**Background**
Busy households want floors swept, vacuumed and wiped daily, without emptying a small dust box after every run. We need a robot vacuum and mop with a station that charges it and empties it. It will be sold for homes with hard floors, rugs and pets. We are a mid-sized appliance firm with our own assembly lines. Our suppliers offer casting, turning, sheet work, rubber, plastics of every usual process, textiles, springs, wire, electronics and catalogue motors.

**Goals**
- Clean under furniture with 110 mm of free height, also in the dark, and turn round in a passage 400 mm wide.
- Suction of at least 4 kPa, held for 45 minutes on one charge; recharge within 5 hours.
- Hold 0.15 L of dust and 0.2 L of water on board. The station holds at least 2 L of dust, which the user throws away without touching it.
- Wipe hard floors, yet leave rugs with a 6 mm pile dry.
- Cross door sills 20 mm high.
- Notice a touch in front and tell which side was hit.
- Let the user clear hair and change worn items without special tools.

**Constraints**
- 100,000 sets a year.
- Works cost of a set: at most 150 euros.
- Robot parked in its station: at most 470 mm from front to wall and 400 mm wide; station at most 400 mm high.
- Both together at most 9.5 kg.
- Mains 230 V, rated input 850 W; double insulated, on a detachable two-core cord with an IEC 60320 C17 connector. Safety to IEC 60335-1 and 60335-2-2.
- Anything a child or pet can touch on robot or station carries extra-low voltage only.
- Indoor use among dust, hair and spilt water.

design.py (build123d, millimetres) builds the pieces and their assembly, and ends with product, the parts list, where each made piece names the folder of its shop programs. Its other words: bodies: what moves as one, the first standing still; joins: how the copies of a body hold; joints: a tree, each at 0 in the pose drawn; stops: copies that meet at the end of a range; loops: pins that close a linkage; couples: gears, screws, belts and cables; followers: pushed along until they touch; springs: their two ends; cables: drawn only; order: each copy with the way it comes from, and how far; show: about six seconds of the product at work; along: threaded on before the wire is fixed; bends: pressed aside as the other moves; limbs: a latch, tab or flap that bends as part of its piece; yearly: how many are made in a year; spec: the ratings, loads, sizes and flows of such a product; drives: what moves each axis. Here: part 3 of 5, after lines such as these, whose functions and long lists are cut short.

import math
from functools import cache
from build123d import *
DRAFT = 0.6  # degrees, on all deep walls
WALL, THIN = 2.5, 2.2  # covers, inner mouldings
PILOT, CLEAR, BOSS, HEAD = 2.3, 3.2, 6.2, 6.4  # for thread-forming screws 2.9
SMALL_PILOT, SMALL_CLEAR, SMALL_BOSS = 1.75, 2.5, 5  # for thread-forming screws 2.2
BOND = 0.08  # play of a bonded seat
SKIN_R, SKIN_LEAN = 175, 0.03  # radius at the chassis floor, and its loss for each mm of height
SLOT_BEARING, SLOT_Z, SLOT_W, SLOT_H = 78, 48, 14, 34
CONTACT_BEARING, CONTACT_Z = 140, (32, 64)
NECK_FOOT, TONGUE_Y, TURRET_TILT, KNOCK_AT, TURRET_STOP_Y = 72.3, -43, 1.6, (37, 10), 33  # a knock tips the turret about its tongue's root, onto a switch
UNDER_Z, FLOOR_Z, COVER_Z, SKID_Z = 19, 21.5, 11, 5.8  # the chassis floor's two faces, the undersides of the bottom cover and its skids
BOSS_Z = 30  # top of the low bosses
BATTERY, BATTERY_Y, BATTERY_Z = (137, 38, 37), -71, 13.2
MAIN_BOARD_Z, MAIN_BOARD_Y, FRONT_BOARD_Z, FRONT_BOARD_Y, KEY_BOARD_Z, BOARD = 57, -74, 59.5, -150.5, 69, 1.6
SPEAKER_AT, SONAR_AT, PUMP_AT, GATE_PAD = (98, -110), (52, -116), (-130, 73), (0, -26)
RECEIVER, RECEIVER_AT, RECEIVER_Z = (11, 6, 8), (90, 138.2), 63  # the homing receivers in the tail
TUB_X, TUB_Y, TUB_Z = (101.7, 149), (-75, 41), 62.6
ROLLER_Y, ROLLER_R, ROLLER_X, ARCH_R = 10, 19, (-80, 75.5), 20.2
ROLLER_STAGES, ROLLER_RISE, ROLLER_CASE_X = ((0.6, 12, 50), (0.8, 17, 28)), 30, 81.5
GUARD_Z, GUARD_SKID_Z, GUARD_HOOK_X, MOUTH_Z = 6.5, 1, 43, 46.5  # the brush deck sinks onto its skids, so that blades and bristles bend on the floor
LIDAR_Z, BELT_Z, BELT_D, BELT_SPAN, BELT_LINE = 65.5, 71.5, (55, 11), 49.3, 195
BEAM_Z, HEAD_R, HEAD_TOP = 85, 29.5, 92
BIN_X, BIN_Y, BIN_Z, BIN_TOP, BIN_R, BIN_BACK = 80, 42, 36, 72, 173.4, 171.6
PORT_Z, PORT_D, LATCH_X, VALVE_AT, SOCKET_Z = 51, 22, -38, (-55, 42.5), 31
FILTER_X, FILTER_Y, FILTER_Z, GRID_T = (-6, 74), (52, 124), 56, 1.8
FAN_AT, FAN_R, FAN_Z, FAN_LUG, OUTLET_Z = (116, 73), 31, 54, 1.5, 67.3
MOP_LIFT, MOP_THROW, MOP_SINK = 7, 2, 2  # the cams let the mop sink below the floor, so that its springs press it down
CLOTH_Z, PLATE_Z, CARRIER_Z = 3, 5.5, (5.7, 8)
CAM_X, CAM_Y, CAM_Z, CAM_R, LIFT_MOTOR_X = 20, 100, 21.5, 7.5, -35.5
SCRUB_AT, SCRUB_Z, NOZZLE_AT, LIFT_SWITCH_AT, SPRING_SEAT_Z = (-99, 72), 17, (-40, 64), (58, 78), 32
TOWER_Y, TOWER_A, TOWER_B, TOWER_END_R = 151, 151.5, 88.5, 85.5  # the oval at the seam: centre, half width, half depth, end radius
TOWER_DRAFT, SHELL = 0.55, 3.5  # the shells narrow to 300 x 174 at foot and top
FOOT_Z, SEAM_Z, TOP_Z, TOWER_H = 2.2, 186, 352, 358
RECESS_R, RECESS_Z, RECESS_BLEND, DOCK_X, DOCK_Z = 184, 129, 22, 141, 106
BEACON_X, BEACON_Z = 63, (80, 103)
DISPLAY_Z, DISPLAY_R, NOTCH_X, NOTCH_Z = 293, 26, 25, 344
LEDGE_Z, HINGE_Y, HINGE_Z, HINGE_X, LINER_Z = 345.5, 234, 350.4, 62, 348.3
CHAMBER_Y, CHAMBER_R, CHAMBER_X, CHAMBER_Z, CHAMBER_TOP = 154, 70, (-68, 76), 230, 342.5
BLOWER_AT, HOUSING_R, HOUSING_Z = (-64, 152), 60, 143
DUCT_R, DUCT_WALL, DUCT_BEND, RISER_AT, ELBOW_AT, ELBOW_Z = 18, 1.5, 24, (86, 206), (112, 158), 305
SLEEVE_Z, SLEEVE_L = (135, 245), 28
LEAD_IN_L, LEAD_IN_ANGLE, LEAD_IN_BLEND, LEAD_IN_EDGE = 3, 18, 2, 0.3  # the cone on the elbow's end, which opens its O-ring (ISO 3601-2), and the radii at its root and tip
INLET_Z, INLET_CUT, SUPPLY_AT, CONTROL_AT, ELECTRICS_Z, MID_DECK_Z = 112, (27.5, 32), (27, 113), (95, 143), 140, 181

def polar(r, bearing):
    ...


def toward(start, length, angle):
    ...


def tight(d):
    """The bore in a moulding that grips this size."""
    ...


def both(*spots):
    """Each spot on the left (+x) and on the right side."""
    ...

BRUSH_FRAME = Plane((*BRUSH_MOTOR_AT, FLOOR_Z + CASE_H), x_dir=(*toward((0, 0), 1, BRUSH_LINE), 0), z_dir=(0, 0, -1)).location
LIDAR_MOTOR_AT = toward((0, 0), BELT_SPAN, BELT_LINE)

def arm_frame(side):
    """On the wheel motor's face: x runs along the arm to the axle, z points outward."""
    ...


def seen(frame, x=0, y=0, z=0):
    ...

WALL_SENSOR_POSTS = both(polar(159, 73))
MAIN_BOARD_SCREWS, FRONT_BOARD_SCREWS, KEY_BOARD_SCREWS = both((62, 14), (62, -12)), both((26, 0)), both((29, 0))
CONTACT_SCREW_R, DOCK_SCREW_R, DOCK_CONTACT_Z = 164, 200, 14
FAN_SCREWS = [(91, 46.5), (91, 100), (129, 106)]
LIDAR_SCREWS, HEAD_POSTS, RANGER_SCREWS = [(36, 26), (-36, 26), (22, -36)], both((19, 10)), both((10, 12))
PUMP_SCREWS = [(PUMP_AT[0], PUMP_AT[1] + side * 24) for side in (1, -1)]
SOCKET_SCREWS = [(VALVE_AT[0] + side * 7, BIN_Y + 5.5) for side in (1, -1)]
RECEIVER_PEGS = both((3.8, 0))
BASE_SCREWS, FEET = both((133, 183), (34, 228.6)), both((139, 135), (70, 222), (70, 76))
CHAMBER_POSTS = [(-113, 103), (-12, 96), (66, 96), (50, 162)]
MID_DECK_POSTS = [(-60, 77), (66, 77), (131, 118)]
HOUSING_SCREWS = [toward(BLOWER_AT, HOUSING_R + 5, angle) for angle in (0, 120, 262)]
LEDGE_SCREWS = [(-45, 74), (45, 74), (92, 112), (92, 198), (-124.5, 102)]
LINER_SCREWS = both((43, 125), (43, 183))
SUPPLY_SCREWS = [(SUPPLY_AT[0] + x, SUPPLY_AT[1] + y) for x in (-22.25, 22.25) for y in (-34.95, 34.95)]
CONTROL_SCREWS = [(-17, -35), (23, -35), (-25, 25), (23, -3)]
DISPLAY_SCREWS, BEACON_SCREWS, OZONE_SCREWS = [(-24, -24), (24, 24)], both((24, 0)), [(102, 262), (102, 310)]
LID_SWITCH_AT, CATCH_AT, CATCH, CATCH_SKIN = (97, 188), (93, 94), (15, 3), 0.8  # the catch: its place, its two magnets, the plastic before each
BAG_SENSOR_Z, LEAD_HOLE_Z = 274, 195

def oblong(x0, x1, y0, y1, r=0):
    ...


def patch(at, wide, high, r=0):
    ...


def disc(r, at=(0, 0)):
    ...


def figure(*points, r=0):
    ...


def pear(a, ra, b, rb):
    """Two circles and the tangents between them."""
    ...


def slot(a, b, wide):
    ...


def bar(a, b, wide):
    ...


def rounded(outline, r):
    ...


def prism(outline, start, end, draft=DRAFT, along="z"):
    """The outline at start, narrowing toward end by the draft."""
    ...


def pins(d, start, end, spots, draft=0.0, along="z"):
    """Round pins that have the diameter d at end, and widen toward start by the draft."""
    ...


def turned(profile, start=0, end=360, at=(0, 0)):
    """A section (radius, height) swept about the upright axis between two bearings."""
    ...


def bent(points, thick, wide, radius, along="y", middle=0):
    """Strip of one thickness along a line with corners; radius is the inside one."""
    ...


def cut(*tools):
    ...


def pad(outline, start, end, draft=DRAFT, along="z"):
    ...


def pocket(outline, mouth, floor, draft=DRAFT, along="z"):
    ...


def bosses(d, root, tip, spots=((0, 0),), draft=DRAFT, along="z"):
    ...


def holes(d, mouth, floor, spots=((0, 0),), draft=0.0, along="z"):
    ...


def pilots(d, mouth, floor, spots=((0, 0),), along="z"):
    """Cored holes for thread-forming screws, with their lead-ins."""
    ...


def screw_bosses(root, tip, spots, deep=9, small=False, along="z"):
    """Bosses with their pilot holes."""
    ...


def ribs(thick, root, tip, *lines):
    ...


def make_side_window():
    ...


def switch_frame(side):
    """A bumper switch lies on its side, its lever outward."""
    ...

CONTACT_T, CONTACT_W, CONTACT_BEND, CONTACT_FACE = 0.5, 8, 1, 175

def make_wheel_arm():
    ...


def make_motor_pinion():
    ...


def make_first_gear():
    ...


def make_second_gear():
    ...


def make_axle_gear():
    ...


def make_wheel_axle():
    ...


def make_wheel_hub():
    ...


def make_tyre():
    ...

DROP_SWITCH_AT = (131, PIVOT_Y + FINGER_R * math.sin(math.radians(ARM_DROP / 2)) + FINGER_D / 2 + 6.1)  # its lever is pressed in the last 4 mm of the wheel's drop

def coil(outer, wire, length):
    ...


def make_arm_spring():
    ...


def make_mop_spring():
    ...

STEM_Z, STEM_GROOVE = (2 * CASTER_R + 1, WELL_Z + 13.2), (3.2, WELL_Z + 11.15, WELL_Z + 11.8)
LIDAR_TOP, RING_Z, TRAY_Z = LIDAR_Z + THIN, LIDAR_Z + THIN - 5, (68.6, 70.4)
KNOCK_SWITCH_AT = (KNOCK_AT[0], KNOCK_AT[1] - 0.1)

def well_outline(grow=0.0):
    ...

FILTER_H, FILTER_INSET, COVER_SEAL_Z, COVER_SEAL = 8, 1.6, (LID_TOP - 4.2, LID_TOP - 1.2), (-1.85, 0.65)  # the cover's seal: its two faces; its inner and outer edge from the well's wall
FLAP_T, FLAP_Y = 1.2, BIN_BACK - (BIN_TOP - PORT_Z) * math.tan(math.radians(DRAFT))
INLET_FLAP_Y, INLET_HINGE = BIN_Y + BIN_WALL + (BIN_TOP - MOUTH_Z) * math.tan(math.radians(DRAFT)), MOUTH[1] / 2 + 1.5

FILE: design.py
# Station

def oval(inset=0.0):
    """The tower's outline at its seam: two round ends joined by a slightly bowed front and back."""
    end, bow = TOWER_A - TOWER_END_R, TOWER_B - TOWER_END_R
    flat = (end ** 2 + bow ** 2) / (2 * bow)
    r, angle = TOWER_END_R - inset, math.atan2(end, flat - bow)
    x, y = end + r * math.sin(angle), r * math.cos(angle)
    with BuildSketch() as sketch:
        with BuildLine():
            for way in (1, -1):
                ThreePointArc((way * x, TOWER_Y - way * y), (way * (TOWER_A - inset), TOWER_Y), (way * x, TOWER_Y + way * y))
                ThreePointArc((way * x, TOWER_Y + way * y), (0, TOWER_Y + way * (TOWER_B - inset)), (-way * x, TOWER_Y + way * y))
        make_face()
    return sketch.sketch


def taper(z):
    """How far the shells have narrowed at this height."""
    return abs(z - SEAM_Z) * math.tan(math.radians(TOWER_DRAFT))


def recess(grow=0.0):
    """The room that the robot's tail takes up."""
    r, top, blend = RECESS_R + grow, RECESS_Z + grow, RECESS_BLEND + grow
    with BuildSketch() as section:
        Polygon((0, -1), (r + 1.2, -1), (r - 0.2, top), (0, top), align=None)
        fillet(section.vertices().group_by(Axis.Y)[-1].sort_by(Axis.X)[-1], blend)
    return turned(section.sketch, 100, 260)


def dock_opening(gap=0.0):
    outline = figure((-DOCK_X - 0.3 + gap, -20), (DOCK_X + 0.3 - gap, -20), (DOCK_X - 1.2 - gap, DOCK_Z - gap), (-DOCK_X + 1.2 + gap, DOCK_Z - gap), r=8 - gap)
    return prism(outline, 100, 200, 0, "y")


LUG_Z = 12  # the lower shell's lugs for the base
VENT_X, SCREEN_Z = (26, 64), 112  # ends of the rear slots; foot of the trough behind the supply's
INLET_Y = TOWER_Y + TOWER_B - taper(INLET_Z) - SHELL + 2.9  # leaves the 3 mm panel that the inlet snaps into


def lower_room():
    return prism(oval(SHELL), SEAM_Z, LUG_Z, TOWER_DRAFT) + prism(oval(SHELL + taper(LUG_Z) - 0.12), FOOT_Z - 1, LUG_Z) - recess(SHELL)


def make_lower_shell():
    back = TOWER_Y + TOWER_B
    with BuildPart() as shell:
        pad(oval(), SEAM_Z, FOOT_Z, TOWER_DRAFT)
        pad(oval(SHELL / 2 + 0.1), SEAM_Z, SEAM_Z + 3, 0)  # lip in the upper shell
        pocket(oval(SHELL), SEAM_Z, SEAM_Z + 3, 0)
        cut(lower_room())
        for x, y in BASE_SCREWS:
            middle = (math.copysign(min(abs(x), TOWER_A - TOWER_END_R), x), TOWER_Y)
            outward = math.degrees(math.atan2(y - middle[1], x - middle[0]))
            add(prism(slot((x, y), toward((x, y), 9, outward), 8), LUG_Z, LUG_Z + SHELL, 0) & prism(oval(3.4), LUG_Z, LUG_Z + SHELL, 0))
        bosses(BOSS, LUG_Z, LUG_Z + 10, BASE_SCREWS)
        pilots(PILOT, LUG_Z, LUG_Z + 8.5, BASE_SCREWS)
        root = RECESS_Z - RECESS_BLEND / 2  # posts on the ceiling
        bosses(10.4, root, CHAMBER_Z - 9, CHAMBER_POSTS)
        bosses(7.4, root, MID_DECK_Z, MID_DECK_POSTS)
        pilots(PILOT, MID_DECK_Z, MID_DECK_Z - 9, MID_DECK_POSTS)
        screw_bosses(root, ELECTRICS_Z, SUPPLY_SCREWS + [(CONTROL_AT[0] + x, CONTROL_AT[1] + y) for x, y in CONTROL_SCREWS], 8.5)
        cut(recess())
        holes(HEAD, root, CHAMBER_Z - 9 - SHELL, CHAMBER_POSTS, DRAFT)
        holes(CLEAR, CHAMBER_Z, CHAMBER_Z - 15, CHAMBER_POSTS)
        holes(3.6, root, MID_DECK_Z - 12, MID_DECK_POSTS, DRAFT)
        cut(dock_opening() & recess(SHELL + 0.1))
        cut(*[prism(slot((side * VENT_X[0], z), (side * VENT_X[1], z), 4), back + 1, back - 9, 1, "y") for side in (1, -1) for z in range(126, 176, 7)])  # the blower's exhaust on one side, the supply's vents on the other
        pocket(patch((0, INLET_Z), 32, 37, 2), back + 1, INLET_Y, 0, "y")
        pocket(patch((0, INLET_Z), *INLET_CUT, 1), back + 1, back - 8, 0, "y")  # IEC 60320 C18 inlet
    return shell.part


DOCK_FACE, DOCK_BACK, BASE_TOP, PLATE, SEAL_D = RECESS_R + 0.6, RECESS_R + 3.9, FOOT_Z + SHELL, 2.8, 39
DOCK_STOP_BEARING = 147


def beacon_outline(grow=0.0):
    return oblong(-BEACON_X - grow, BEACON_X + grow, BEACON_Z[0] - grow, BEACON_Z[1] + grow, 3 + grow)


def make_station_base():
    """The floor, and the black wall that the robot backs up to."""
    with BuildPart() as base:
        add(turned([(DOCK_FACE - 1.05, FOOT_Z), (DOCK_BACK, FOOT_Z), (DOCK_BACK - 1.2, DOCK_Z + 4), (DOCK_FACE, DOCK_Z + 4)], 120, 240) & dock_opening(0.3))
        pad(oval(SHELL + taper(FOOT_Z) + 0.3) - disc(RECESS_R + SHELL + 1.5), FOOT_Z, BASE_TOP, 0)
        pad((disc(RECESS_R + 6) - disc(DOCK_FACE + 1)) & oblong(-DOCK_X + 1, DOCK_X - 1, 100, 200), FOOT_Z, BASE_TOP, 0)
        bosses(10.4, BASE_TOP, LUG_Z, BASE_SCREWS)
        add(prism(oval(SHELL + taper(FOOT_Z) + 0.3), FOOT_Z, DOCK_Z, 0.1) + recess(SHELL + 0.2), mode=Mode.INTERSECT)
        pad(oval(taper(FOOT_Z)) & disc(RECESS_R + 0.9), FOOT_Z, FOOT_Z + PLATE, 0)  # under the robot's tail
        holes(HEAD, FOOT_Z, LUG_Z - WALL, BASE_SCREWS, DRAFT)
        holes(CLEAR, FOOT_Z, LUG_Z, BASE_SCREWS)
        screw_bosses(BASE_TOP, DOCK_CONTACT_Z - DOCK_T / 2, both(polar(DOCK_SCREW_R, CONTACT_BEARING)), 7.5, small=True)
        for x in (12, 52):  # cradles of the duct
            pad(patch((x, RISER_AT[1]), 3, 30), BASE_TOP, PORT_Z - 15)
        holes(2 * DUCT_R + 0.1, 0, 60, [(RISER_AT[1], PORT_Z)], along="x")
        for x in (-110, -70, -30, 110):  # gussets
            y = math.sqrt((DOCK_FACE + 1.5) ** 2 - x * x)
            ribs(2.2, BASE_TOP, 30, ((x, y), (x, y + 10)))
        holes(SEAL_D, RECESS_R - 2, DOCK_BACK + 1, [(0, PORT_Z)], along="y")
        cut(prism(beacon_outline(0.3), 170, 200, DRAFT, "y") & pins(2 * DOCK_FACE + 2.2, 0, DOCK_Z, [(0, 0)])[0])  # rebate of the beacon's window
        pocket(oblong(-BEACON_X + 4, BEACON_X - 4, BEACON_Z[0] + 2.5, BEACON_Z[1] - 2.5, 2), 170, 190, DRAFT, "y")
        for x, y in both(polar(DOCK_FACE + 1.5, CONTACT_BEARING)):
            pocket(oblong(x - 9.5, x + 9.5, PORT_Z - 12, PORT_Z + 9, 2), y - 12, y + 11, 1, "y")
        for side in (1, -1):  # the robot's flanks stop on two ribs before the contacts are overbent
            pad(slot(polar(SKIN_R + 1.4, side * DOCK_STOP_BEARING), polar(DOCK_FACE, side * DOCK_STOP_BEARING), 3), FOOT_Z + PLATE, 30)
    return base.part


BEACON_BOARD_Y, BAFFLE_T, BEAM_PITCH = DOCK_FACE + 16, 1.6, 5.5


def make_beacon_window():
    middle = sum(BEACON_Z) / 2
    with BuildPart() as window:
        pad(beacon_outline(-0.1), 170, 190, 0, "y")
        add(turned([(DOCK_FACE - 0.3, 0), (DOCK_FACE + 1.05, 0), (DOCK_FACE + 1.05, DOCK_Z), (DOCK_FACE - 0.3, DOCK_Z)], 150, 210), mode=Mode.INTERSECT)
        screw_bosses(DOCK_FACE - 1.1, BEACON_BOARD_Y - BAFFLE_T, [(x, middle + z) for x, z in BEACON_SCREWS], 7.5, small=True, along="y")
    return window.part


def make_beacon_baffle():
    """Its two fins part the beacon's light into a left, a middle and a right beam; built on the board's face"""
    reach = BEACON_BOARD_Y - DOCK_FACE - 1.6
    with BuildPart() as baffle:
        pad(slot(*BEACON_SCREWS, 8), 0, BAFFLE_T, 0)
        ribs(1.5, BAFFLE_T, reach, *[((x, -3.9), (x, 3.9)) for x in (-BEAM_PITCH / 2, BEAM_PITCH / 2)])
        cut(*[prism(patch((k * BEAM_PITCH, 0), 3.6, 4.4), 0, BAFFLE_T, 0) for k in (-1, 0, 1)], *pins(SMALL_CLEAR, 0, BAFFLE_T, BEACON_SCREWS))
    return baffle.part


DOCK_T, DOCK_W, DOCK_BEND, DOCK_NOSE = 0.5, 12, 1.6, CONTACT_FACE + 0.1
DOCK_LINE = [(DOCK_SCREW_R + 4, DOCK_CONTACT_Z), (DOCK_BACK + 4, DOCK_CONTACT_Z), (DOCK_BACK + 4, PORT_Z - 8), (DOCK_NOSE, PORT_Z - 8), (DOCK_NOSE, PORT_Z + 5), (DOCK_BACK + 1, PORT_Z + 5)]


def make_dock_contact():
    """A leaf that the robot's contact presses back; built along +x from the robot's axis"""
    with BuildPart() as contact:
        add(bent(DOCK_LINE, DOCK_T, DOCK_W, DOCK_BEND))
        holes(SMALL_CLEAR, DOCK_CONTACT_Z - 1, DOCK_CONTACT_Z + 1, [(DOCK_SCREW_R, 0)])
    return contact.part


STUB_D, STUB_Y, SEAL_LIP = 34.5, RECESS_R - 1, BIN_BACK - 1.2


def make_port_seal():
    """The robot's tail bends its thin lip back; built along z, which lies along y in the station"""
    lip, neck = SEAL_LIP, SEAL_D / 2 + 0.35
    with BuildPart() as seal:
        add(turned([(22, lip), (22.6, lip), (22.6, lip + 0.5), (21.1, lip + 3.6), (21, RECESS_R - 0.8), (neck, RECESS_R - 0.8), (neck, DOCK_BACK - 0.2), (STUB_D / 2 - 0.6, DOCK_BACK - 0.2),
                    (STUB_D / 2 - 0.6, STUB_Y - 1), (19.4, lip + 8), (19.5, lip + 3.6)]))
    return seal.part


def pipe(path, r):
    with BuildSketch(Plane(path @ 0, z_dir=path % 0)) as section:
        Circle(r)
    return sweep(section.sketch, path, mode=Mode.PRIVATE)


def bends(*points):
    with BuildLine() as line:
        FilletPolyline(*points, radius=DUCT_BEND)
    return line.wires()[0]


def lower_duct_body(inset=0.0, past=0.0):
    """From the port along the dock wall, and up. past: how far its two mouths run on."""
    x, y = RISER_AT
    run = pipe(bends((-8, y, PORT_Z), (x, y, PORT_Z), (x, y, SLEEVE_Z[0] - 1 + past)), DUCT_R - inset)
    end = Pos(-8, y, PORT_Z) * Rot(0, -90, 0) * Rot(0, 0, 90) * turned(rounded(oblong(-DUCT_R + inset, DUCT_R - inset, -20, 13 - inset), 9 - inset) & oblong(0, 30, 0, 30))
    with BuildPart() as body:
        add([run, end])
        bosses(STUB_D - 2 * inset - 0.2, y, STUB_Y - past, [(0, PORT_Z)], DRAFT, "y")
        fillet([edge for edge in body.edges(Select.NEW) if edge.center().Y > STUB_Y + 1], 2 + inset)  # the wall wraps round the stub's root
    return body.part


BEND_RUN, BEND_LINE = math.dist(RISER_AT, ELBOW_AT), math.degrees(math.atan2(ELBOW_AT[1] - RISER_AT[1], ELBOW_AT[0] - RISER_AT[0]))


def s_bend_body(inset=0.0, past=0.0):
    low, high = SLEEVE_Z
    return pipe(bends((0, 0, low + 1 - past), (0, 0, low + 30), (BEND_RUN, 0, high - 30), (BEND_RUN, 0, high - 1 + past)), DUCT_R - inset)


def elbow_body(inset=0.0, past=0.0):
    """Up from the sleeve and into the chamber's socket, where it ends in a lead-in for the O-ring."""
    (x, y), r, end = ELBOW_AT, DUCT_R - inset, CHAMBER_X[1] + SHELL + 0.4
    tip, spigot = r - LEAD_IN_L * math.tan(math.radians(LEAD_IN_ANGLE)), 2 * LEAD_IN_L
    run = pipe(bends((x, y, SLEEVE_Z[1] + 1 - past), (x, y, ELBOW_Z), (end + spigot, y, ELBOW_Z)), r)
    with BuildSketch() as section:
        Polygon((0, 0), (tip, 0), (r, LEAD_IN_L), (r, spigot), (0, spigot), align=None)
        fillet(section.vertices().group_by(Axis.Y)[1], LEAD_IN_BLEND)
    with BuildPart() as body:
        add([run, Pos(end, y, ELBOW_Z) * Rot(0, 90, 0) * turned(section.sketch, 90, 450)])
        if past:
            bosses(2 * tip, end, end - past, [(y, ELBOW_Z)], 0, "x")
    return body.part


def hollow(body):
    with BuildPart() as duct:
        add(body())
        cut(body(DUCT_WALL, 1))
    return duct.part


def make_lower_duct():
    return hollow(lower_duct_body)


def make_s_bend():
    return hollow(s_bend_body)


def make_elbow():
    duct = hollow(elbow_body)
    with BuildPart() as elbow:
        add(duct)
        fillet(elbow.faces().sort_by(Axis.X)[0].outer_wire().edges(), LEAD_IN_EDGE)  # rounded as the neck is trimmed
    return elbow.part


def make_duct_sleeve():
    bore, r, half = DUCT_R - 0.4, DUCT_R + 2, SLEEVE_L / 2
    side = [(bore - 1.2, 1), (bore, 1), (bore, half - 1), (bore + 0.6, half), (r + 0.5, half), (r + 0.5, half - 3), (r, half - 3.5), (r, 2.5), (r + 0.5, 2)]
    with BuildPart() as sleeve:
        add(turned(side + [(x, -z) for x, z in side[::-1]]))
    return sleeve.part


def make_mid_deck():
    """Parts the mains compartment from the bag's"""
    top = MID_DECK_Z + WALL
    with BuildPart() as deck:
        pad(oval(SHELL + 0.6), MID_DECK_Z, top + 6)
        pocket(oval(SHELL + 0.6 + THIN), top + 6, top)
        ribs(1.8, top, top + 5, ((8, 70), (8, 232)), ((8, 140), (60, 140)))
        cut(*pins(2 * HOUSING_R + 3.4, MID_DECK_Z, top + 6, [BLOWER_AT]), *pins(13, MID_DECK_Z, top + 6, CHAMBER_POSTS), *pins(CLEAR, MID_DECK_Z, top, MID_DECK_POSTS))
        pocket(slot(RISER_AT, ELBOW_AT, 2 * DUCT_R + 7), top + 6, MID_DECK_Z, 0.55)
        pocket(oblong(64, 126, 112, 152, 4) + oblong(78, 122, 101, 120, 4), top + 6, MID_DECK_Z, 0.55)  # a hatch, through which the leads are plugged into the control board
        add(prism(oblong(VENT_X[0] - 6.7, VENT_X[1] + 6.7, 224.3, 245), MID_DECK_Z, SCREEN_Z) & prism(oval(SHELL + 0.3), SEAM_Z, LUG_Z, TOWER_DRAFT))  # a trough keeps wires out behind the supply's vents
        pocket(oblong(VENT_X[0] - 4, VENT_X[1] + 4, 227, 250), SCREEN_Z, MID_DECK_Z)
    return deck.part


SUMP_R, EXHAUST_Z, EXHAUST_WALL = RECESS_R + SHELL + 1.5, (120, RECESS_Z + SHELL + 0.3), 1.8


def exhaust_body(inset=0.0):
    """A cup round the blower's housing that opens toward the slots; behind the dock's ceiling it is deeper."""
    r, (x0, x1) = HOUSING_R + 2.4 - inset, (-VENT_X[1] - 5.5 + inset, -VENT_X[0] + 5.5 - inset)
    plan = disc(r, BLOWER_AT) + figure(toward(BLOWER_AT, r, 150), toward(BLOWER_AT, r, 10), (x1, 231), (x1, 245), (x0, 245), (x0, 231))
    return prism(plan, MID_DECK_Z, EXHAUST_Z[0] + inset) - pins(2 * (SUMP_R + inset), EXHAUST_Z[0] - 1, EXHAUST_Z[1] + inset, [(0, 0)], DRAFT)[0]


def make_exhaust_duct():
    """Leads the blower's air and its carbon dust out of the station, past the electrics"""
    with BuildPart() as duct:
        add(exhaust_body())
        cut(exhaust_body(EXHAUST_WALL))
        add(prism(oval(SHELL + 0.3), SEAM_Z, LUG_Z, TOWER_DRAFT), mode=Mode.INTERSECT)
        pad((disc(HOUSING_R + 1.6, BLOWER_AT) - disc(HOUSING_R + 2.4 - EXHAUST_WALL, BLOWER_AT)) & oblong(-200, 0, 0, BLOWER_AT[1] + 8), MID_DECK_Z, MID_DECK_Z + 1.4, 0)  # locates it for welding
    return duct.part


def make_housing_seal():
    """Closes the gap between mid deck and blower housing"""
    with BuildPart() as foam:
        bosses(2 * HOUSING_R + 7, 0, 4, draft=0)
        holes(2 * HOUSING_R - 3.1, 0, 4)
    return foam.part


def chamber_outline(grow=0.0):
    (x0, x1), r = CHAMBER_X, CHAMBER_R + grow
    return (disc(r, (x0, CHAMBER_Y)) & oblong(-200, x0, 0, 300)) + (oblong(x0 - 30, x1 + grow, CHAMBER_Y - r, CHAMBER_Y + r, 9 + grow) & oblong(x0, 200, 0, 300))


def chamber_room():
    return prism(chamber_outline(), CHAMBER_TOP, CHAMBER_Z + SHELL)


DISPLAY_BOARD_Y, OZONE_X, COLLAR_X, COLLAR_HALF, COLLAR_Z = 75, CHAMBER_X[1] + SHELL + 5, (70.1, 72.1), 33, 268
SOCKET_X, O_RING, COLLAR_GASKET = CHAMBER_X[1] + SHELL + 9, 3, 5  # the elbow socket's mouth, its ring's cord, the gasket's thickness


def make_bag_chamber():
    floor, wall, front = CHAMBER_Z + SHELL, CHAMBER_X[1], CHAMBER_Y - CHAMBER_R
    flange = chamber_outline(SHELL + 1.5) + oblong(CHAMBER_X[1], LID_SWITCH_AT[0] + 13, LID_SWITCH_AT[1] - 5.5, LID_SWITCH_AT[1] + 5.5, 2)
    for x, y in LEDGE_SCREWS:
        flange += slot((x, y), (x * 0.75, CHAMBER_Y + (y - CHAMBER_Y) * 0.75), 6.8)
    with BuildPart() as chamber:
        pad(chamber_outline(SHELL), CHAMBER_TOP, CHAMBER_Z)
        pad(flange, CHAMBER_TOP, CHAMBER_TOP - SHELL, 0)
        bosses(BOSS, CHAMBER_TOP - 1, CHAMBER_TOP - 10, LEDGE_SCREWS)
        ribs(4, CHAMBER_TOP - 1, CHAMBER_TOP - 10, (LEDGE_SCREWS[-1], toward(LEDGE_SCREWS[-1], 5, 42)))  # this boss merges with the wall
        ribs(2.6, CHAMBER_TOP - 1, CHAMBER_Z + 30, *[((x, CHAMBER_Y + way * (CHAMBER_R + 1.5)), (x, CHAMBER_Y + way * (CHAMBER_R + 6))) for x in (-62, 62) for way in (1, -1)])
        pad(patch((0, DISPLAY_Z), 68, 68, 3), front - 0.5, DISPLAY_BOARD_Y - 2, 1, "y")  # carrier of the display
        cut(prism(patch((0, DISPLAY_Z), 64, 64, 1.5), DISPLAY_BOARD_Y - 2, front, 1, "y") - prism(chamber_outline(SHELL), CHAMBER_TOP, CHAMBER_Z))
        pocket(patch((21, DISPLAY_Z - 33), 10, 4), DISPLAY_BOARD_Y - 2, DISPLAY_BOARD_Y + 4.5, 2, "y")  # for the lead
        screw_bosses(front - 0.5, DISPLAY_BOARD_Y, [(x, DISPLAY_Z + z) for x, z in DISPLAY_SCREWS], 6, small=True, along="y")
        bosses(2 * DUCT_R + 9.5, wall, SOCKET_X, [(ELBOW_AT[1], ELBOW_Z)], along="x")  # socket of the elbow
        screw_bosses(wall, OZONE_X, OZONE_SCREWS, 6, small=True, along="x")
        cut(chamber_room())
        holes(2 * DUCT_R + 0.5, SOCKET_X, wall + SHELL, [(ELBOW_AT[1], ELBOW_Z)], DRAFT, "x")
        holes(2 * DUCT_R + 1.55 * O_RING, SOCKET_X, SOCKET_X - 1.5 * O_RING, [(ELBOW_AT[1], ELBOW_Z)], DRAFT, "x")
        holes(2 * (DUCT_R - DUCT_WALL), wall + SHELL, wall - 2, [(ELBOW_AT[1], ELBOW_Z)], along="x")
        holes(6, wall + 4, wall - 2, [(OZONE_SCREWS[0][0], sum(z for _, z in OZONE_SCREWS) / 2)], along="x")
        pocket(patch((ELBOW_AT[1], BAG_SENSOR_Z), 6 + BOND, 4.2), wall + 4, wall - 2, 0, "x")
        pocket(patch(LID_SWITCH_AT, 20 + BOND, 6 + BOND), CHAMBER_TOP, CHAMBER_TOP - SHELL, 0)
        for way in (1, -1):  # rails and ledges for the bag's collar
            y = ELBOW_AT[1] + way * COLLAR_HALF
            ribs(3.2, floor, CHAMBER_TOP - 12, ((COLLAR_X[0] - 2.2, y + way * 1.35), (wall + 1, y + way * 1.35)), ((COLLAR_X[0] - 0.9, y + way * 2.9), (COLLAR_X[0] - 0.9, y - way * 5)))
            ribs(2, floor, COLLAR_Z, ((COLLAR_X[0] - 1, y - way * 12), (wall, y - way * 12)))
        add(turned([(45.2, floor), (47.4, floor), (47.3, floor + 4), (45.3, floor + 4)], at=BLOWER_AT))  # round the blower's filter
        ribs(2, floor, floor + 8, *[((-5, y), (60, y)) for y in (110, 140, 170, 200)])  # keep the bag off the floor
        cut(*[prism(slot((BLOWER_AT[0] + x, BLOWER_AT[1] - reach), (BLOWER_AT[0] + x, BLOWER_AT[1] + reach), 5), CHAMBER_Z, floor, 0) for x, reach in ((-24, 14), (-16, 22), (-8, 26), (0, 27), (8, 26), (16, 22), (24, 14))])
        screw_bosses(CHAMBER_Z, CHAMBER_Z - 9, CHAMBER_POSTS + HOUSING_SCREWS, 8.5)
        pilots(PILOT, CHAMBER_TOP, CHAMBER_TOP - 8.5, LEDGE_SCREWS)
    return chamber.part


def make_collar_gasket():
    """Seals the bag's collar to the chamber's inlet"""
    with BuildPart() as foam:
        bosses(2 * DUCT_R + 11, 0, COLLAR_GASKET, draft=0)
        holes(2 * DUCT_R - 2, 0, COLLAR_GASKET)
    return foam.part


HOUSING_TOP, BLOWER_Z = CHAMBER_Z - 9, (HOUSING_Z + WALL + 4, CHAMBER_Z - 4)


def housing_notches():
    return [Pos(*BLOWER_AT) * Rot(0, 0, 18 * k) * prism(slot((0, HOUSING_Z - 14), (0, HOUSING_Z - 6), 8), -HOUSING_R - 1, -HOUSING_R + 5, 0, "y") for k in range(20)]


def make_blower_housing():
    """A round housing with a notched lower rim."""
    lugs = disc(HOUSING_R, BLOWER_AT)
    for spot in HOUSING_SCREWS:
        lugs += pear(BLOWER_AT, 20, spot, 4.5)
    with BuildPart() as housing:
        bosses(2 * HOUSING_R - 1.8, HOUSING_TOP, HOUSING_Z - 8, [BLOWER_AT])
        pad(lugs, HOUSING_TOP, HOUSING_TOP - WALL, 0)
        holes(2 * (HOUSING_R - WALL) - 1.7, HOUSING_TOP, HOUSING_Z + WALL, [BLOWER_AT], DRAFT)
        holes(2 * (HOUSING_R - WALL) - 1.9, HOUSING_Z - 8, HOUSING_Z, [BLOWER_AT], DRAFT)
        cut(*housing_notches())
        bosses(48.4, HOUSING_Z + 1, HOUSING_Z + WALL + 3, [BLOWER_AT], 0)  # seat of the rubber mount
        holes(44, HOUSING_Z + WALL + 3, HOUSING_Z + WALL, [BLOWER_AT])
        holes(32, HOUSING_Z, HOUSING_Z + WALL, [BLOWER_AT])
        holes(13, HOUSING_Z, HOUSING_Z + WALL, [toward(BLOWER_AT, 43, 30 * k) for k in range(12)])
        holes(CLEAR, HOUSING_TOP, HOUSING_TOP - WALL, HOUSING_SCREWS)
        pocket(slot((BLOWER_AT[1] + 19, LEAD_HOLE_Z), (BLOWER_AT[1] + 21.2, LEAD_HOLE_Z), 2.6), BLOWER_AT[0] + HOUSING_R, BLOWER_AT[0] + 50, 0, "x")  # for the leads
    return housing.part


def make_blower_mount():
    low, top = HOUSING_Z + WALL, BLOWER_Z[0]
    with BuildPart() as mount:
        add(turned([(11.9, low - 4), (15.9, low - 4), (15.9, low), (22, low), (22, top + 0.3), (11.9, top + 0.3)]))
    return mount.part


def make_blower_seal():
    """Seals the blower's eye to the chamber and centres it in its housing"""
    top = BLOWER_Z[1]
    with BuildPart() as seal:
        add(turned([(36, top - 0.5), (51.9, top - 0.5), (51.9, top - 12), (HOUSING_R - WALL - 0.05, top - 12), (HOUSING_R - WALL - 0.05, top + 1), (55, CHAMBER_Z + 0.5), (36, CHAMBER_Z + 0.5)]))
    return seal.part


def make_blower_jacket():
    """Lines the housing against noise"""
    low, top, r = HOUSING_Z + WALL + 3.5, LEAD_HOLE_Z - 4, HOUSING_R - WALL - 0.75
    with BuildPart() as jacket:
        add(turned([(r - 5, low), (r, low), (r + 0.5, top), (r - 4.4, top)]))
    return jacket.part


def make_exhaust_foam():
    with BuildPart() as foam:
        bosses(2 * (HOUSING_R - WALL) - 1.5, 0, 3, draft=0)
        holes(49, 0, 3)
    return foam.part


def make_blower_filter():
    with BuildPart() as foam:
        bosses(90, 0, 6, draft=0)
    return foam.part


def upper_room():
    return prism(oval(SHELL), SEAM_Z, CHAMBER_TOP, TOWER_DRAFT)


KNUCKLE_R, KNUCKLE_W = 3.2, 6


def make_upper_shell():
    front, rim = TOWER_Y - TOWER_B + taper(TOP_Z), taper(TOP_Z) + WALL
    notch = figure((-NOTCH_X + 2, NOTCH_Z), (NOTCH_X - 2, NOTCH_Z), (NOTCH_X + 5, TOP_Z + 10), (-NOTCH_X - 5, TOP_Z + 10), r=5)
    with BuildPart() as shell:
        pad(oval(), SEAM_Z, TOP_Z, TOWER_DRAFT)
        cut(upper_room())
        pocket(oval(SHELL / 2), SEAM_Z, SEAM_Z + 3, 0)
        pocket(oval(-1), SEAM_Z - 1, SEAM_Z + 0.4, 0)  # the seam's shadow gap
        pocket(oval(rim) - oblong(-NOTCH_X - 3, NOTCH_X + 3, 0, front + 5.2, 3), TOP_Z, LEDGE_Z)
        pocket(notch, front - 1, front + 3, 30, "y")  # finger notch
        pocket(oblong(-160, 160, HINGE_Y - 6.5, 260), TOP_Z + 0.5, LEDGE_Z)  # room for the open lid
        pocket(chamber_outline(), LEDGE_Z, CHAMBER_TOP, 0)
        for x in (side * (HINGE_X + way * (KNUCKLE_W + 0.3)) for side in (1, -1) for way in (1, -1)):
            add(prism(disc(KNUCKLE_R - 0.3, (HINGE_Y, HINGE_Z)) + figure((HINGE_Y - 2.9, HINGE_Z), (HINGE_Y - 3, LEDGE_Z), (HINGE_Y + 3, LEDGE_Z), (HINGE_Y + 2.9, HINGE_Z)), x - KNUCKLE_W / 2, x + KNUCKLE_W / 2, 0, "x"))
        holes(tight(3), -100, 100, [(HINGE_Y, HINGE_Z)], along="x")
        holes(2 * DISPLAY_R + 0.3, front - 3, front + 4, [(0, DISPLAY_Z)], along="y")
        holes(CLEAR, LEDGE_Z, CHAMBER_TOP, LEDGE_SCREWS)
        holes(CATCH[0] + 2 * BOND, CHAMBER_TOP, LEDGE_Z - CATCH_SKIN, [CATCH_AT])
        pocket(patch(LID_SWITCH_AT, 21, 7), LEDGE_Z, CHAMBER_TOP, 0)
    return shell.part


def make_display_lens():
    front = TOWER_Y - TOWER_B + taper(DISPLAY_Z)
    inside = prism(oval(SHELL + 0.05), SEAM_Z, CHAMBER_TOP, TOWER_DRAFT)
    with BuildPart() as lens:
        bosses(2 * DISPLAY_R, front + 4, front - 1, [(0, DISPLAY_Z)], 0.55, "y")
        add(prism(oval(-0.1), SEAM_Z, TOP_Z, TOWER_DRAFT), mode=Mode.INTERSECT)
        add(pins(2 * DISPLAY_R + 6, front, front + SHELL + 2, [(0, DISPLAY_Z)], along="y")[0] & inside)  # flange
        holes(2 * DISPLAY_R - 4.4, front + SHELL + 2, front + 2.4, [(0, DISPLAY_Z)], along="y")
    return lens.part


def make_station_lid():
    low, under = TOP_Z + 0.3, TOWER_H - SHELL
    with BuildPart() as lid:
        pad(oval(taper(TOP_Z) - 0.2), low, TOWER_H)
        fillet(lid.faces().sort_by(Axis.Z)[-1].edges(), 1.2)
        pocket(oval(taper(TOP_Z) + 2.4), low, under, 0)
        screw_bosses(under, LINER_Z + WALL, LINER_SCREWS, 5.4, small=True)
        for x in (HINGE_X, -HINGE_X):
            add(prism(disc(KNUCKLE_R, (HINGE_Y, HINGE_Z)) + figure((HINGE_Y - KNUCKLE_R, HINGE_Z), (HINGE_Y - 3.3, under + 1), (HINGE_Y + 3.3, under + 1), (HINGE_Y + KNUCKLE_R, HINGE_Z)), x - KNUCKLE_W / 2, x + KNUCKLE_W / 2, 0, "x"))
        for side in (1, -1):  # room for the shell's knuckles
            for way in (1, -1):
                x = side * (HINGE_X + way * (KNUCKLE_W + 0.4))
                pocket(oblong(x - KNUCKLE_W / 2 - 0.4, x + KNUCKLE_W / 2 + 0.4, HINGE_Y - 4, HINGE_Y + 8), low - 1, under, 0)
        holes(3.2, -100, 100, [(HINGE_Y, HINGE_Z)], along="x")
    return lid.part


def liner_outline(inset=0.0):
    return oval(9 + inset)


def make_lid_liner():
    top, under = LINER_Z + WALL, TOWER_H - SHELL
    with BuildPart() as liner:
        pad(liner_outline(), LINER_Z, under - 0.1)
        pocket(liner_outline(2), under, top)
        lines = [((x, 75), (x, 227)) for x in (-43, 43)] + [((-133, y), (133, y)) for y in (125, 183)]
        ribs(1.6, top, under - 0.1, *lines)
        bosses(8.6, top, under - 0.1, LINER_SCREWS + [LID_SWITCH_AT])
        bosses(CATCH[0] + 4, LINER_Z, under - 0.1, [CATCH_AT])  # the catch, on which the shut lid stands
        bosses(CATCH[0] + 4, LINER_Z, LEDGE_Z, [CATCH_AT])
        bosses(5, LINER_Z, LEDGE_Z, [(0, TOWER_Y)], 3)  # pad for the sprue
        holes(CATCH[0] + 2 * BOND, under, LEDGE_Z + CATCH_SKIN, [CATCH_AT], DRAFT)
        holes(SMALL_BOSS + 0.3, under, top, LINER_SCREWS, DRAFT)
        holes(tight(6), under, under - 3.2, [LID_SWITCH_AT])  # for the magnet
        holes(SMALL_CLEAR, top, LINER_Z, LINER_SCREWS)
        holes(4.8, LINER_Z, top - 2, LINER_SCREWS)
    return liner.part


def make_lid_seal():
    with BuildPart() as seal:
        pad(chamber_outline(4.5), 0, 4, 0)
        pocket(chamber_outline(0.3), 0, 4, 0)
    return seal.part


# Circuit boards, bare: width, depth, screw holes and their diameter

BOARDS = {"main": (156, 64, MAIN_BOARD_SCREWS, 2.4), "key": (66, 20, KEY_BOARD_SCREWS, 2.4), "front": (74, 20, FRONT_BOARD_SCREWS, 2.4),
          "control": (62, 80, CONTROL_SCREWS, 3.2), "display": (60, 60, DISPLAY_SCREWS, 2.4), "beacon": (60, 30, BEACON_SCREWS, 2.4)}

MAIN_REAR = {"right wheel": -68, "right wheel switch": -56, "pump": -48, "scrub": -40, "lift": -32, "lidar": -19, "charge": 13, "roller": 23, "fan": 39, "left wheel switch": 55, "left wheel": 68}
MAIN_SIDES = {"left tail": (73.5, 14), "turret switch": (73.5, 4), "mop switch": (73.5, -4), "right tail": (-73.5, 14)}
MAIN_FRONT = {"right wall": -71, "right cliff": -61, "right bumper": -52, "brush": -44, "right nose cliff": -35, "keys": -18, "front": 0, "left nose cliff": 22, "carpet": 32, "speaker": 41,
              "left bumper": 50, "left cliff": 61, "left wall": 71}
PLUGS = {  # the sockets on each board
    "main": {"battery": (-1, 24), **MAIN_SIDES, **{name: (x, 27.5) for name, x in MAIN_REAR.items()}, **{name: (x, -27.5) for name, x in MAIN_FRONT.items()}},
    "key": {"main": (-7, 0)}, "front": {"main": (0, 5)}, "display": {"control": (21, -14), "display": (0, 0)}, "beacon": {"control": (10, 0)},
    "control": {"mains": (-8.5, 33.5), "blower": (25, 24), "supply": (-26, -25), "contacts": (-26, -14), "lid": (27, -26.5), "ozone": (27, -19), "bag": (27, -10.5), "display": (-4, -36), "beacon": (10, -36)},
}


def bare_board(name):
    wide, deep, screws, d = BOARDS[name]
    with BuildPart() as board:
        pad(patch((0, 0), wide, deep, 2), 0, BOARD, 0)
        holes(d, 0, BOARD, screws)
    return board.part


def make_main_board():
    return bare_board("main")


def make_key_board():
    return bare_board("key")


def make_front_board():
    return bare_board("front")


def make_control_board():
    return bare_board("control")


def make_display_board():
    return bare_board("display")


def make_beacon_board():
    return bare_board("beacon")


def make_battery_pad():
    with BuildPart() as foam:
        pad(patch((0, 0), 110, 16, 3), 0, 1.5, 0)
    return foam.part


# Standard parts

def pan_screw(d, length, head, high, tapping=True):
    tip = [(0.1 * d, -length), (d / 2, 0.8 * d - length)] if tapping else [(0.38 * d, -length), (d / 2, 0.12 * d - length)]
    with BuildPart() as screw:
        add(turned([(0, -length), *tip, (d / 2, 0), (head / 2, 0), (head / 2, 0.55 * high), (0.32 * head, high), (0, high)]))
        pocket(patch((0, 0), 0.5 * head, 0.25 * d) + patch((0, 0), 0.25 * d, 0.5 * head), high, 0.4 * high, 0)
    return screw.part


def dowel(d, length):
    edge = d / 10
    return turned([(0, 0), (d / 2 - edge, 0), (d / 2, edge), (d / 2, length - edge), (d / 2 - edge, length), (0, length)])


def ring(bore, outer, wide):
    """A bush, a washer, a bearing's ring."""
    return coil(outer, (outer - bore) / 2, wide)


def make_e_clip():
    with BuildPart() as clip:
        add(ring(STEM_GROOVE[0], 7, 0.6))
        pocket(figure((0, -1.3), (0, 1.3), (4, 1.7), (4, -1.7)), 0, 0.6, 0)
    return clip.part


def make_rubber_foot():
    return turned([(0, -FOOT_Z), (3.3, -FOOT_Z), (4, 0), (0, 0)])


def magnet(d, high):
    return turned([(0, 0), (d / 2 - 0.2, 0), (d / 2, 0.2), (d / 2, high - 0.2), (d / 2 - 0.2, high), (0, high)])


def make_o_ring():
    return turned(disc(O_RING / 2, (DUCT_R + O_RING / 2, 0)))


def make_lidar_belt():
    with BuildPart() as belt:
        with BuildSketch(Plane.XY.offset(-1)):
            add(pear((0, 0), BELT_D[0] / 2 + 1, LIDAR_MOTOR_AT, BELT_D[1] / 2 + 1))
            add(pear((0, 0), BELT_D[0] / 2 - 1, LIDAR_MOTOR_AT, BELT_D[1] / 2 - 1), mode=Mode.SUBTRACT)
        extrude(amount=2)
        fillet(belt.edges().filter_by(Axis.Z, reverse=True), 0.9)
    return belt.part

# Bought units. A motor's face lies on z = 0 and its shaft points to +z.
# Each motor: can, length, boss, its height, shaft, its length, screws from the middle, their thread

MOTOR_370, MOTOR_385, MOTOR_300 = (24.4, 30.8, 6.4, 1.7, 2, 10, 8.5, 2.5), (27.7, 37.8, 10, 2, 2.3, 12, 8, 2.5), (24.4, 12.3, 6, 1.2, 2, 8, 8.5, 2)
SCRUB_MOTOR = (20, 38, 7, 1.8, 4, 10, 7.5, 2)
TAPPED = 3.6


def motor_can(size, encoder=False):
    can, long, boss, boss_h, shaft, _, pitch, thread = size
    with BuildPart() as motor:
        add(turned([(0, -long), (can / 2, -long), (can / 2, -0.8), (can / 2 - 0.8, 0), (boss / 2, 0), (boss / 2, boss_h), (0, boss_h)]))
        if encoder:  # Hall board and the cap over the magnet disc
            bosses(can - 1, -long, -long - 1.6, draft=0)
            bosses(14, -long, -long - 6, draft=0)
        else:
            add([prism(patch((way * (can / 2 - 3), 0), 0.6, 2.4), -long, -long - 3, 0) for way in (1, -1)])
        holes(shaft + 0.04, boss_h, -6)
        holes(thread, 0, -TAPPED, [(0, pitch), (0, -pitch)])
    return motor.part


def motor_shaft(d, length, flat=None):
    with BuildPart() as shaft:
        bosses(d, -6, length, draft=0)
        if flat:
            pocket(oblong(-d, d, flat - d / 2, d), length, 1, 0)
    return shaft.part


def make_lift_motor():
    with BuildPart() as motor:
        pad(patch((0, 0), 12, 10, 1), 0, -9, 0)
        pad(disc(6) & patch((0, 0), 14, 10), -9, -25.5, 0)
        add([prism(patch((way * 4, 0), 0.4, 1.6), -25.5, -27, 0) for way in (1, -1)])
        bosses(4, 0, 0.7, draft=0)
        holes(3.04, 0.7, -6)
    return motor.part


FAN_OUTLET, VOLUTE_Z = -9, 39


def make_fan():
    outlet = lambda wide, reach: bar(FAN_AT, toward(FAN_AT, reach, FAN_OUTLET), wide)
    lugs = disc(FAN_R, FAN_AT)
    for spot in FAN_SCREWS:
        lugs += pear(FAN_AT, 12, spot, 3.6)
    with BuildPart() as fan:
        bosses(38, VOLUTE_Z, FLOOR_Z + 2.5, [FAN_AT], 0)
        pad(disc(FAN_R, FAN_AT) + outlet(22, 33), VOLUTE_Z, FAN_Z, 0)
        pad(lugs, FAN_Z - FAN_LUG, FAN_Z, 0)
        pocket(disc(FAN_R - 1.6, FAN_AT) + outlet(19, 34), VOLUTE_Z + 2, FAN_Z - 2, 0)
        cut(*pins(28, FAN_Z - 3, FAN_Z, [FAN_AT]), *pins(4.04, VOLUTE_Z + 2, VOLUTE_Z - 8, [FAN_AT]), *pins(CLEAR, FAN_Z - 2, FAN_Z, FAN_SCREWS))
    return fan.part


def impeller(r, high, shaft, reach):
    with BuildPart() as wheel:
        bosses(2 * r, 0, 1.5, draft=0)
        bosses(shaft, -reach, high / 2, draft=0)
        add([prism(bar(toward((0, 0), 0.4 * r, angle), toward((0, 0), r - 0.6, angle + 40), 1), 1.5, high, 0) for angle in range(0, 360, 40)])
    return wheel.part


COWL_Z = BLOWER_Z[1] - 26


def make_blower():
    low, top = BLOWER_Z
    with BuildPart() as blower:
        add(turned([(0, low - 7), (12, low - 7), (12, low), (24, low), (33, low + 9), (33, COWL_Z), (53, COWL_Z), (53, top - 1), (52, top), (0, top)]))
        cut(*pins(103, COWL_Z + 6, top - 1.5, [(0, 0)]), *pins(36, top - 2, top, [(0, 0)]), *pins(8.04, COWL_Z + 6, COWL_Z - 20, [(0, 0)]))
        holes(14, COWL_Z, COWL_Z + 6, [toward((0, 0), 42.5, angle) for angle in range(0, 360, 30)])
        add([prism(patch((way * 36, 0), 14, 12), low + 10, low + 22, 0) for way in (1, -1)])  # brush holders
    return blower.part


def make_battery():
    with BuildPart() as pack:
        pad(patch((0, BATTERY[2] / 2), *BATTERY[1:], 8), -BATTERY[0] / 2, BATTERY[0] / 2, 0, "x")
    return pack.part


def make_hepa_filter():
    (x0, x1), (y0, y1) = FILTER_X, FILTER_Y
    with BuildPart() as hepa:
        pad(well_outline(-FILTER_INSET), FILTER_Z, FILTER_Z + FILTER_H, 0)
        cut(*[prism(figure((x - 1.7, FILTER_Z + FILTER_H), (x, FILTER_Z + 1), (x + 1.7, FILTER_Z + FILTER_H)), y0 + 4, y1 - 4, 0, "y") for x in range(x0 + 6, x1 - 4, 4)])
        pad(patch((x0 + 3, (y0 + y1) / 2), 0.6, 14), FILTER_Z + FILTER_H, FILTER_Z + FILTER_H + 5.5, 0)  # pull tab
    return hepa.part


def make_filter_band():
    with BuildPart() as band:
        pad(well_outline(2 - FILTER_INSET), FILTER_Z + 0.5, FILTER_Z + FILTER_H - 0.5, 0)
        pocket(well_outline(-FILTER_INSET), FILTER_Z, FILTER_Z + FILTER_H, 0)
    return band.part


def make_dust_bag():
    """Fleece on a stiff collar."""
    inlet, floor = [(ELBOW_AT[1], ELBOW_Z)], CHAMBER_Z + SHELL + 8
    room = lambda inset: prism(chamber_outline(-3 - inset) & oblong(-200, COLLAR_X[0] - 3.5 - inset, 0, 300), floor + inset, CHAMBER_TOP - inset, 0)
    with BuildPart() as bag:
        add(room(0))
        bosses(44, COLLAR_X[0] - 4, COLLAR_X[0], inlet, 0, "x")
        pad(oblong(ELBOW_AT[1] - COLLAR_HALF + 0.4, ELBOW_AT[1] + COLLAR_HALF - 0.4, COLLAR_Z, CHAMBER_TOP - 3, 3), *COLLAR_X, 0, "x")
        cut(room(0.8))
        holes(2 * (DUCT_R - DUCT_WALL), COLLAR_X[0] - 5, CHAMBER_X[1], inlet, along="x")
    return bag.part


SWITCH_BODY, LEVER_PIVOT, LEVER_PRESSED, LEVER_SWING = (12.8, 6.5, 5.8), (-5.5, 5.3), 5.9, 14.5


def make_microswitch():
    """It lies on its side, its two holes on the x axis, its lever toward +y."""
    long, high, thick = SWITCH_BODY
    with BuildPart() as switch:
        pad(oblong(-long / 2, long / 2, -1.5, high - 1.5), 0, thick, 0)
        add([prism(patch((x, -3), 0.9, 3), thick / 2 - 0.2, thick / 2 + 0.2, 0) for x in (-5.08, 0, 5.08)])
        holes(2, 0, thick, both((3.25, 0)))
        holes(1.24, 0.9, thick - 0.9, [LEVER_PIVOT])
    return switch.part


def make_switch_lever():
    """Built on its pivot, pressed."""
    with BuildPart() as lever:
        pad(disc(0.6) + oblong(0, 12, 0.3, 0.6), 1, SWITCH_BODY[2] - 1, 0)
    return lever.part


def make_cliff_sensor():
    with BuildPart() as sensor:
        pad(patch((0, 0), 16, 8), -6, 6, 0)
        pad(patch((0, 0), 17, 10, 1), 0, 1.5, 0)
        holes(4.5, -6, -5, both((4, 0)))
    return sensor.part


def make_wall_sensor():
    """Built as if it looked forward."""
    x, y, _ = seen(Rot(0, 0, -SLOT_BEARING), *WALL_SENSOR_POSTS[0])
    with BuildPart() as sensor:
        pad(oblong(-6, 6, y - 6.5, y + 2.2, 1), SLOT_Z - 9, SLOT_Z + 10, 0)
        pad(slot((x, y), (-x, y), 5.4), SLOT_Z - 4, SLOT_Z - 2, 0)
        holes(SMALL_CLEAR, SLOT_Z - 4, SLOT_Z - 2, both((x, y)))
        holes(5, y - 6.5, y - 5.5, [(0, SLOT_Z - 4), (0, SLOT_Z + 5)], along="y")
    return sensor.part


def make_carpet_sensor():
    return turned([(0, COVER_Z + 1), (8, COVER_Z + 1), (8, FLOOR_Z), (9.5, FLOOR_Z), (9.5, FLOOR_Z + 1.5), (8, FLOOR_Z + 1.5), (8, FLOOR_Z + 5), (0, FLOOR_Z + 5)])


def make_speaker():
    return turned([(0, 1.6), (11.5, 0.6), (12, 0), (14, 0), (14, 2.6), (8, 3.4), (8, 5.5), (0, 5.5)])


def make_ranger():
    low = BEAM_Z - 6
    with BuildPart() as ranger:
        pad(oblong(-13.5, 13.5, 0, 16, 2), low, low + BOARD, 0)
        pad(oblong(-15, 15, -16, 6, 1.5), low, BEAM_Z + 4, 0)
        bosses(6, -16, -23, [(-10, BEAM_Z - 0.5)], 0, "y")  # laser
        bosses(7.6, -16, -22, [(9, BEAM_Z - 0.5)], 0, "y")  # lens of the line sensor
        holes(SMALL_CLEAR, low, low + BOARD, RANGER_SCREWS)
    return ranger.part


def make_coupler_stator():
    return turned([(0, RING_Z + 0.4), (5.5, RING_Z + 0.4), (5.5, RING_Z + 3.4), (0, RING_Z + 3.4)])


def make_coupler_rotor():
    return turned([(0, RING_Z + 3.8), (6.6, RING_Z + 3.8), (6.6, TRAY_Z[1]), (8.5, TRAY_Z[1]), (8.5, TRAY_Z[1] + 1), (0, TRAY_Z[1] + 1)])


def flanged_block(wide, deep, high):
    """A small sensor or socket that is pushed into a window until its flange, on z = 0, meets the wall."""
    with BuildPart() as block:
        pad(patch((0, 0), wide, deep), 0, high, 0)
        pad(patch((0, 0), wide + 2, deep + 2), 0, -1, 0)
    return block.part


PUMP_Y, PUMP_PORTS = PUMP_AT[1] - 15, (BOSS_Z + 5, BOSS_Z + 16)


def make_pump():
    x, y = PUMP_AT
    with BuildPart() as pump:
        pad(slot(*PUMP_SCREWS, 9), BOSS_Z - 2, BOSS_Z, 0)
        pad(oblong(x - 10, x + 10, y - 20, y - 1, 2.5), BOSS_Z, BOSS_Z + 21, 0)
        bosses(20, y - 2, y + 19, [(x, BOSS_Z + 9.8)], 0, "y")
        bosses(3, x + 10, x + 15, [(PUMP_Y, z) for z in PUMP_PORTS], 0, "x")
        holes(CLEAR, BOSS_Z - 2, BOSS_Z, PUMP_SCREWS)
    return pump.part


def make_tank_valve():
    with BuildPart() as valve:
        bosses(8, BIN_Y - 4.5, BIN_Y + 7, [VALVE_AT], 0, "y")
        bosses(6, BIN_Y - 4.5, BIN_Y - 6, [VALVE_AT], 33, "y")  # lead-in
        bosses(11, BIN_Y - 0.8, BIN_Y + 0.2, [VALVE_AT], 0, "y")
        holes(2.5, BIN_Y - 6, BIN_Y + 7, [VALVE_AT], along="y")
    return valve.part


def make_valve_socket():
    x, z = VALVE_AT
    with BuildPart() as socket:
        bosses(12, BIN_Y - 11.5, BIN_Y - 1.2, [VALVE_AT], 0, "y")
        pad(slot(*SOCKET_SCREWS, 5.5) + oblong(x - 3, x + 3, BIN_Y - 4, SOCKET_SCREWS[0][1]), SOCKET_Z, SOCKET_Z + 2, 0)
        pad(oblong(x - 3, x + 3, BIN_Y - 4, BIN_Y - 1.2), SOCKET_Z, z - 4, 0)
        bosses(3, x, x - 11, [(BIN_Y - 9, z)], 0, "x")
        holes(8.2, BIN_Y, BIN_Y - 6.4, [VALVE_AT], along="y")
        holes(8.2, BIN_Y - 1.2, BIN_Y - 3, [VALVE_AT], 33, "y")  # funnel
        holes(SMALL_CLEAR, SOCKET_Z, SOCKET_Z + 2, SOCKET_SCREWS)
    return socket.part


def make_homing_receiver():
    """It looks along +y through a slit, which narrows its view."""
    wide, deep, high = RECEIVER
    with BuildPart() as receiver:
        pad(patch((0, 0), wide, deep, 1), 0, high, 0)
        pocket(patch((0, high / 2), 2.5, 5), deep / 2, deep / 2 - 2, 0, "y")
        holes(2, 0, 3.5, RECEIVER_PEGS)
    return receiver.part


def make_mains_inlet():
    """IEC 60320 C18 (two poles, class II) with a fuse drawer; the cord plugs in from +z."""
    wide, high = INLET_CUT
    poles = [(-7, 3), (7, 3)]
    with BuildPart() as inlet:
        pad(patch((0, 0), 31, 36, 2), 0, 3, 0)
        pad(patch((0, 0), wide - 0.4, high - 0.4, 2.3), 0, -24, 0)
        pocket(figure((-12.3, -3.3), (12.3, -3.3), (12.3, 8.3), (7.3, 13.3), (-7.3, 13.3), (-12.3, 8.3)), 3, -13.5, 0)
        pocket(patch((0, -10.2), 24, 8) - patch((0, -10.2), 23.2, 7.2), 3, 2, 0)
        add([prism(patch(pole, 2, 4), -13.5, 1.5, 0) for pole in poles] + [prism(patch(pole, 0.8, 6.3), -24, -32, 0) for pole in poles])
        add([prism(figure((side * (wide / 2 - 0.5), -3.2), (side * (wide / 2 + 1), -3.2), (side * (wide / 2 - 0.5), -10)), -4, 4, 0, "y") for side in (1, -1)])
    return inlet.part


def make_power_supply():
    with BuildPart() as supply:
        pad(patch((0, 0), 50.8, 76.2), 0, BOARD, 0)
        pad(patch((2, 0), 24, 24, 1), BOARD, 25, 0)
        pad(patch((-19, 0), 6, 44), BOARD, 22, 0)
        add([prism(patch((0, way * 33), 16, 8), BOARD, 11, 0) for way in (1, -1)])
        bosses(13, BOARD, 23, [(10, 20.5), (10, -20.5)], 0)
        holes(CLEAR, 0, BOARD, [(x - SUPPLY_AT[0], y - SUPPLY_AT[1]) for x, y in SUPPLY_SCREWS])
    return supply.part


def make_ozone_unit():
    (y, low), (_, top) = OZONE_SCREWS
    with BuildPart() as unit:
        pad(slot(*OZONE_SCREWS, 8), OZONE_X, OZONE_X + 2, 0, "x")
        pad(oblong(y - 10, y + 10, low + 5, top - 5, 2), OZONE_X, OZONE_X + 18, 0, "x")
        bosses(5.8, OZONE_X, CHAMBER_X[1], [(y, (low + top) / 2)], 0, "x")
        holes(SMALL_CLEAR, OZONE_X, OZONE_X + 2, OZONE_SCREWS, along="x")
    return unit.part


def make_led_display():
    return turned([(0, 0), (DISPLAY_R - 5, 0), (DISPLAY_R - 5, 4), (0, 4)])


# Places

SIDES = (1, -1)  # left, right
ARMS = [arm_frame(side) for side in SIDES]
GEARBOXES = ARMS + [BRUSH_FRAME]
ROLLER_AT = Plane((0, ROLLER_Y, ROLLER_R), x_dir=(0, 1, 0), z_dir=(1, 0, 0)).location
ROLLER_TURNED = ROLLER_AT * Rot(0, 0, -ROLLER_RISE)
OVER, HALF_TURN, RAISED = Rot(0, 180, 0), Rot(0, 0, 180), Pos(0, 0, MOP_LIFT)
LIFT_MOTOR = Plane((LIFT_MOTOR_X, CAM_Y, CAM_Z), x_dir=(0, 1, 0), z_dir=(1, 0, 0)).location
SCRUB_MOTOR_AT, LIDAR_MOTOR = RAISED * Pos(*SCRUB_AT, SCRUB_Z) * OVER, Pos(*LIDAR_MOTOR_AT, LIDAR_Z) * Rot(0, 0, BELT_LINE)
LIFT_SWITCH_Z, KNOCK_SWITCH_Z = CARRIER_Z[1] + MOP_LIFT + LEVER_PRESSED, NECK_FOOT - LEVER_PRESSED - 1.55
SWITCHES = [switch_frame(side) for side in SIDES] + [Plane((LIFT_SWITCH_AT[0], LIFT_SWITCH_AT[1] - SWITCH_BODY[2] / 2, LIFT_SWITCH_Z), x_dir=(1, 0, 0), z_dir=(0, 1, 0)).location]
SWITCHES += [Plane((side * DROP_SWITCH_AT[0], DROP_SWITCH_AT[1], TUB_Z + SWITCH_BODY[2] * (side > 0)), x_dir=(side, 0, 0), z_dir=(0, 0, -side)).location for side in SIDES]
SWITCHES += [Plane((KNOCK_SWITCH_AT[0] - SWITCH_BODY[2] / 2, KNOCK_SWITCH_AT[1], KNOCK_SWITCH_Z), x_dir=(0, 1, 0), z_dir=(1, 0, 0)).location]
LEVER_ANGLES = [LEVER_SWING, LEVER_SWING, 0, LEVER_SWING, LEVER_SWING, LEVER_SWING]  # the mop's is pressed, the others are free
FLAP_AT = Pos(0, FLAP_Y, PORT_Z) * Rot(-DRAFT, 0, 0) * Plane((0, 0, 0), x_dir=(-1, 0, 0), z_dir=(0, 1, 0)).location
INLET_FLAP_AT = Pos(0, INLET_FLAP_Y, MOUTH_Z) * Rot(DRAFT, 0, 0) * Plane((0, 0, 0), x_dir=(-1, 0, 0), z_dir=(0, 1, 0)).location
BEACON_MIDDLE = sum(BEACON_Z) / 2
INLET_WALL_X, SENSOR_WALL_X = (CHAMBER_X[1] + out - (CHAMBER_TOP - z) * math.tan(math.radians(DRAFT)) for out, z in ((0, ELBOW_Z), (SHELL, BAG_SENSOR_Z)))


def facing(way, *at):
    """A piece's z axis along x or y, its y axis up."""
    return Plane(at, x_dir=(-way[1], way[0], 0), z_dir=(*way, 0)).location


def down(z, spots, about=(0, 0)):
    """Screws that go in from above, their heads on z."""
    return [Pos(about[0] + x, about[1] + y, z) for x, y in spots]


def up(z, spots, about=(0, 0)):
    return [place * OVER for place in down(z, spots, about)]


if __name__ == "__main__":
    screw, long_screw, weight_screw = (pan_screw(2.9, length, 5.5, 2.4) for length in (9.5, 22, 25))
    small_screw, lid_screw = (pan_screw(2.2, length, 4.2, 1.8) for length in (6.5, 9.5))
    motor_screw, small_motor_screw = pan_screw(2.5, 5, 5, 2.1, False), pan_screw(2, 5, 4, 1.6, False)
    side_window, wheel_arm, motor_pinion, first_gear, second_gear = make_side_window(), make_wheel_arm(), make_motor_pinion(), make_first_gear(), make_second_gear()
    axle_gear, wheel_axle, wheel_hub, tyre, arm_spring, mop_spring = make_axle_gear(), make_wheel_axle(), make_wheel_hub(), make_tyre(), make_arm_spring(), make_mop_spring()
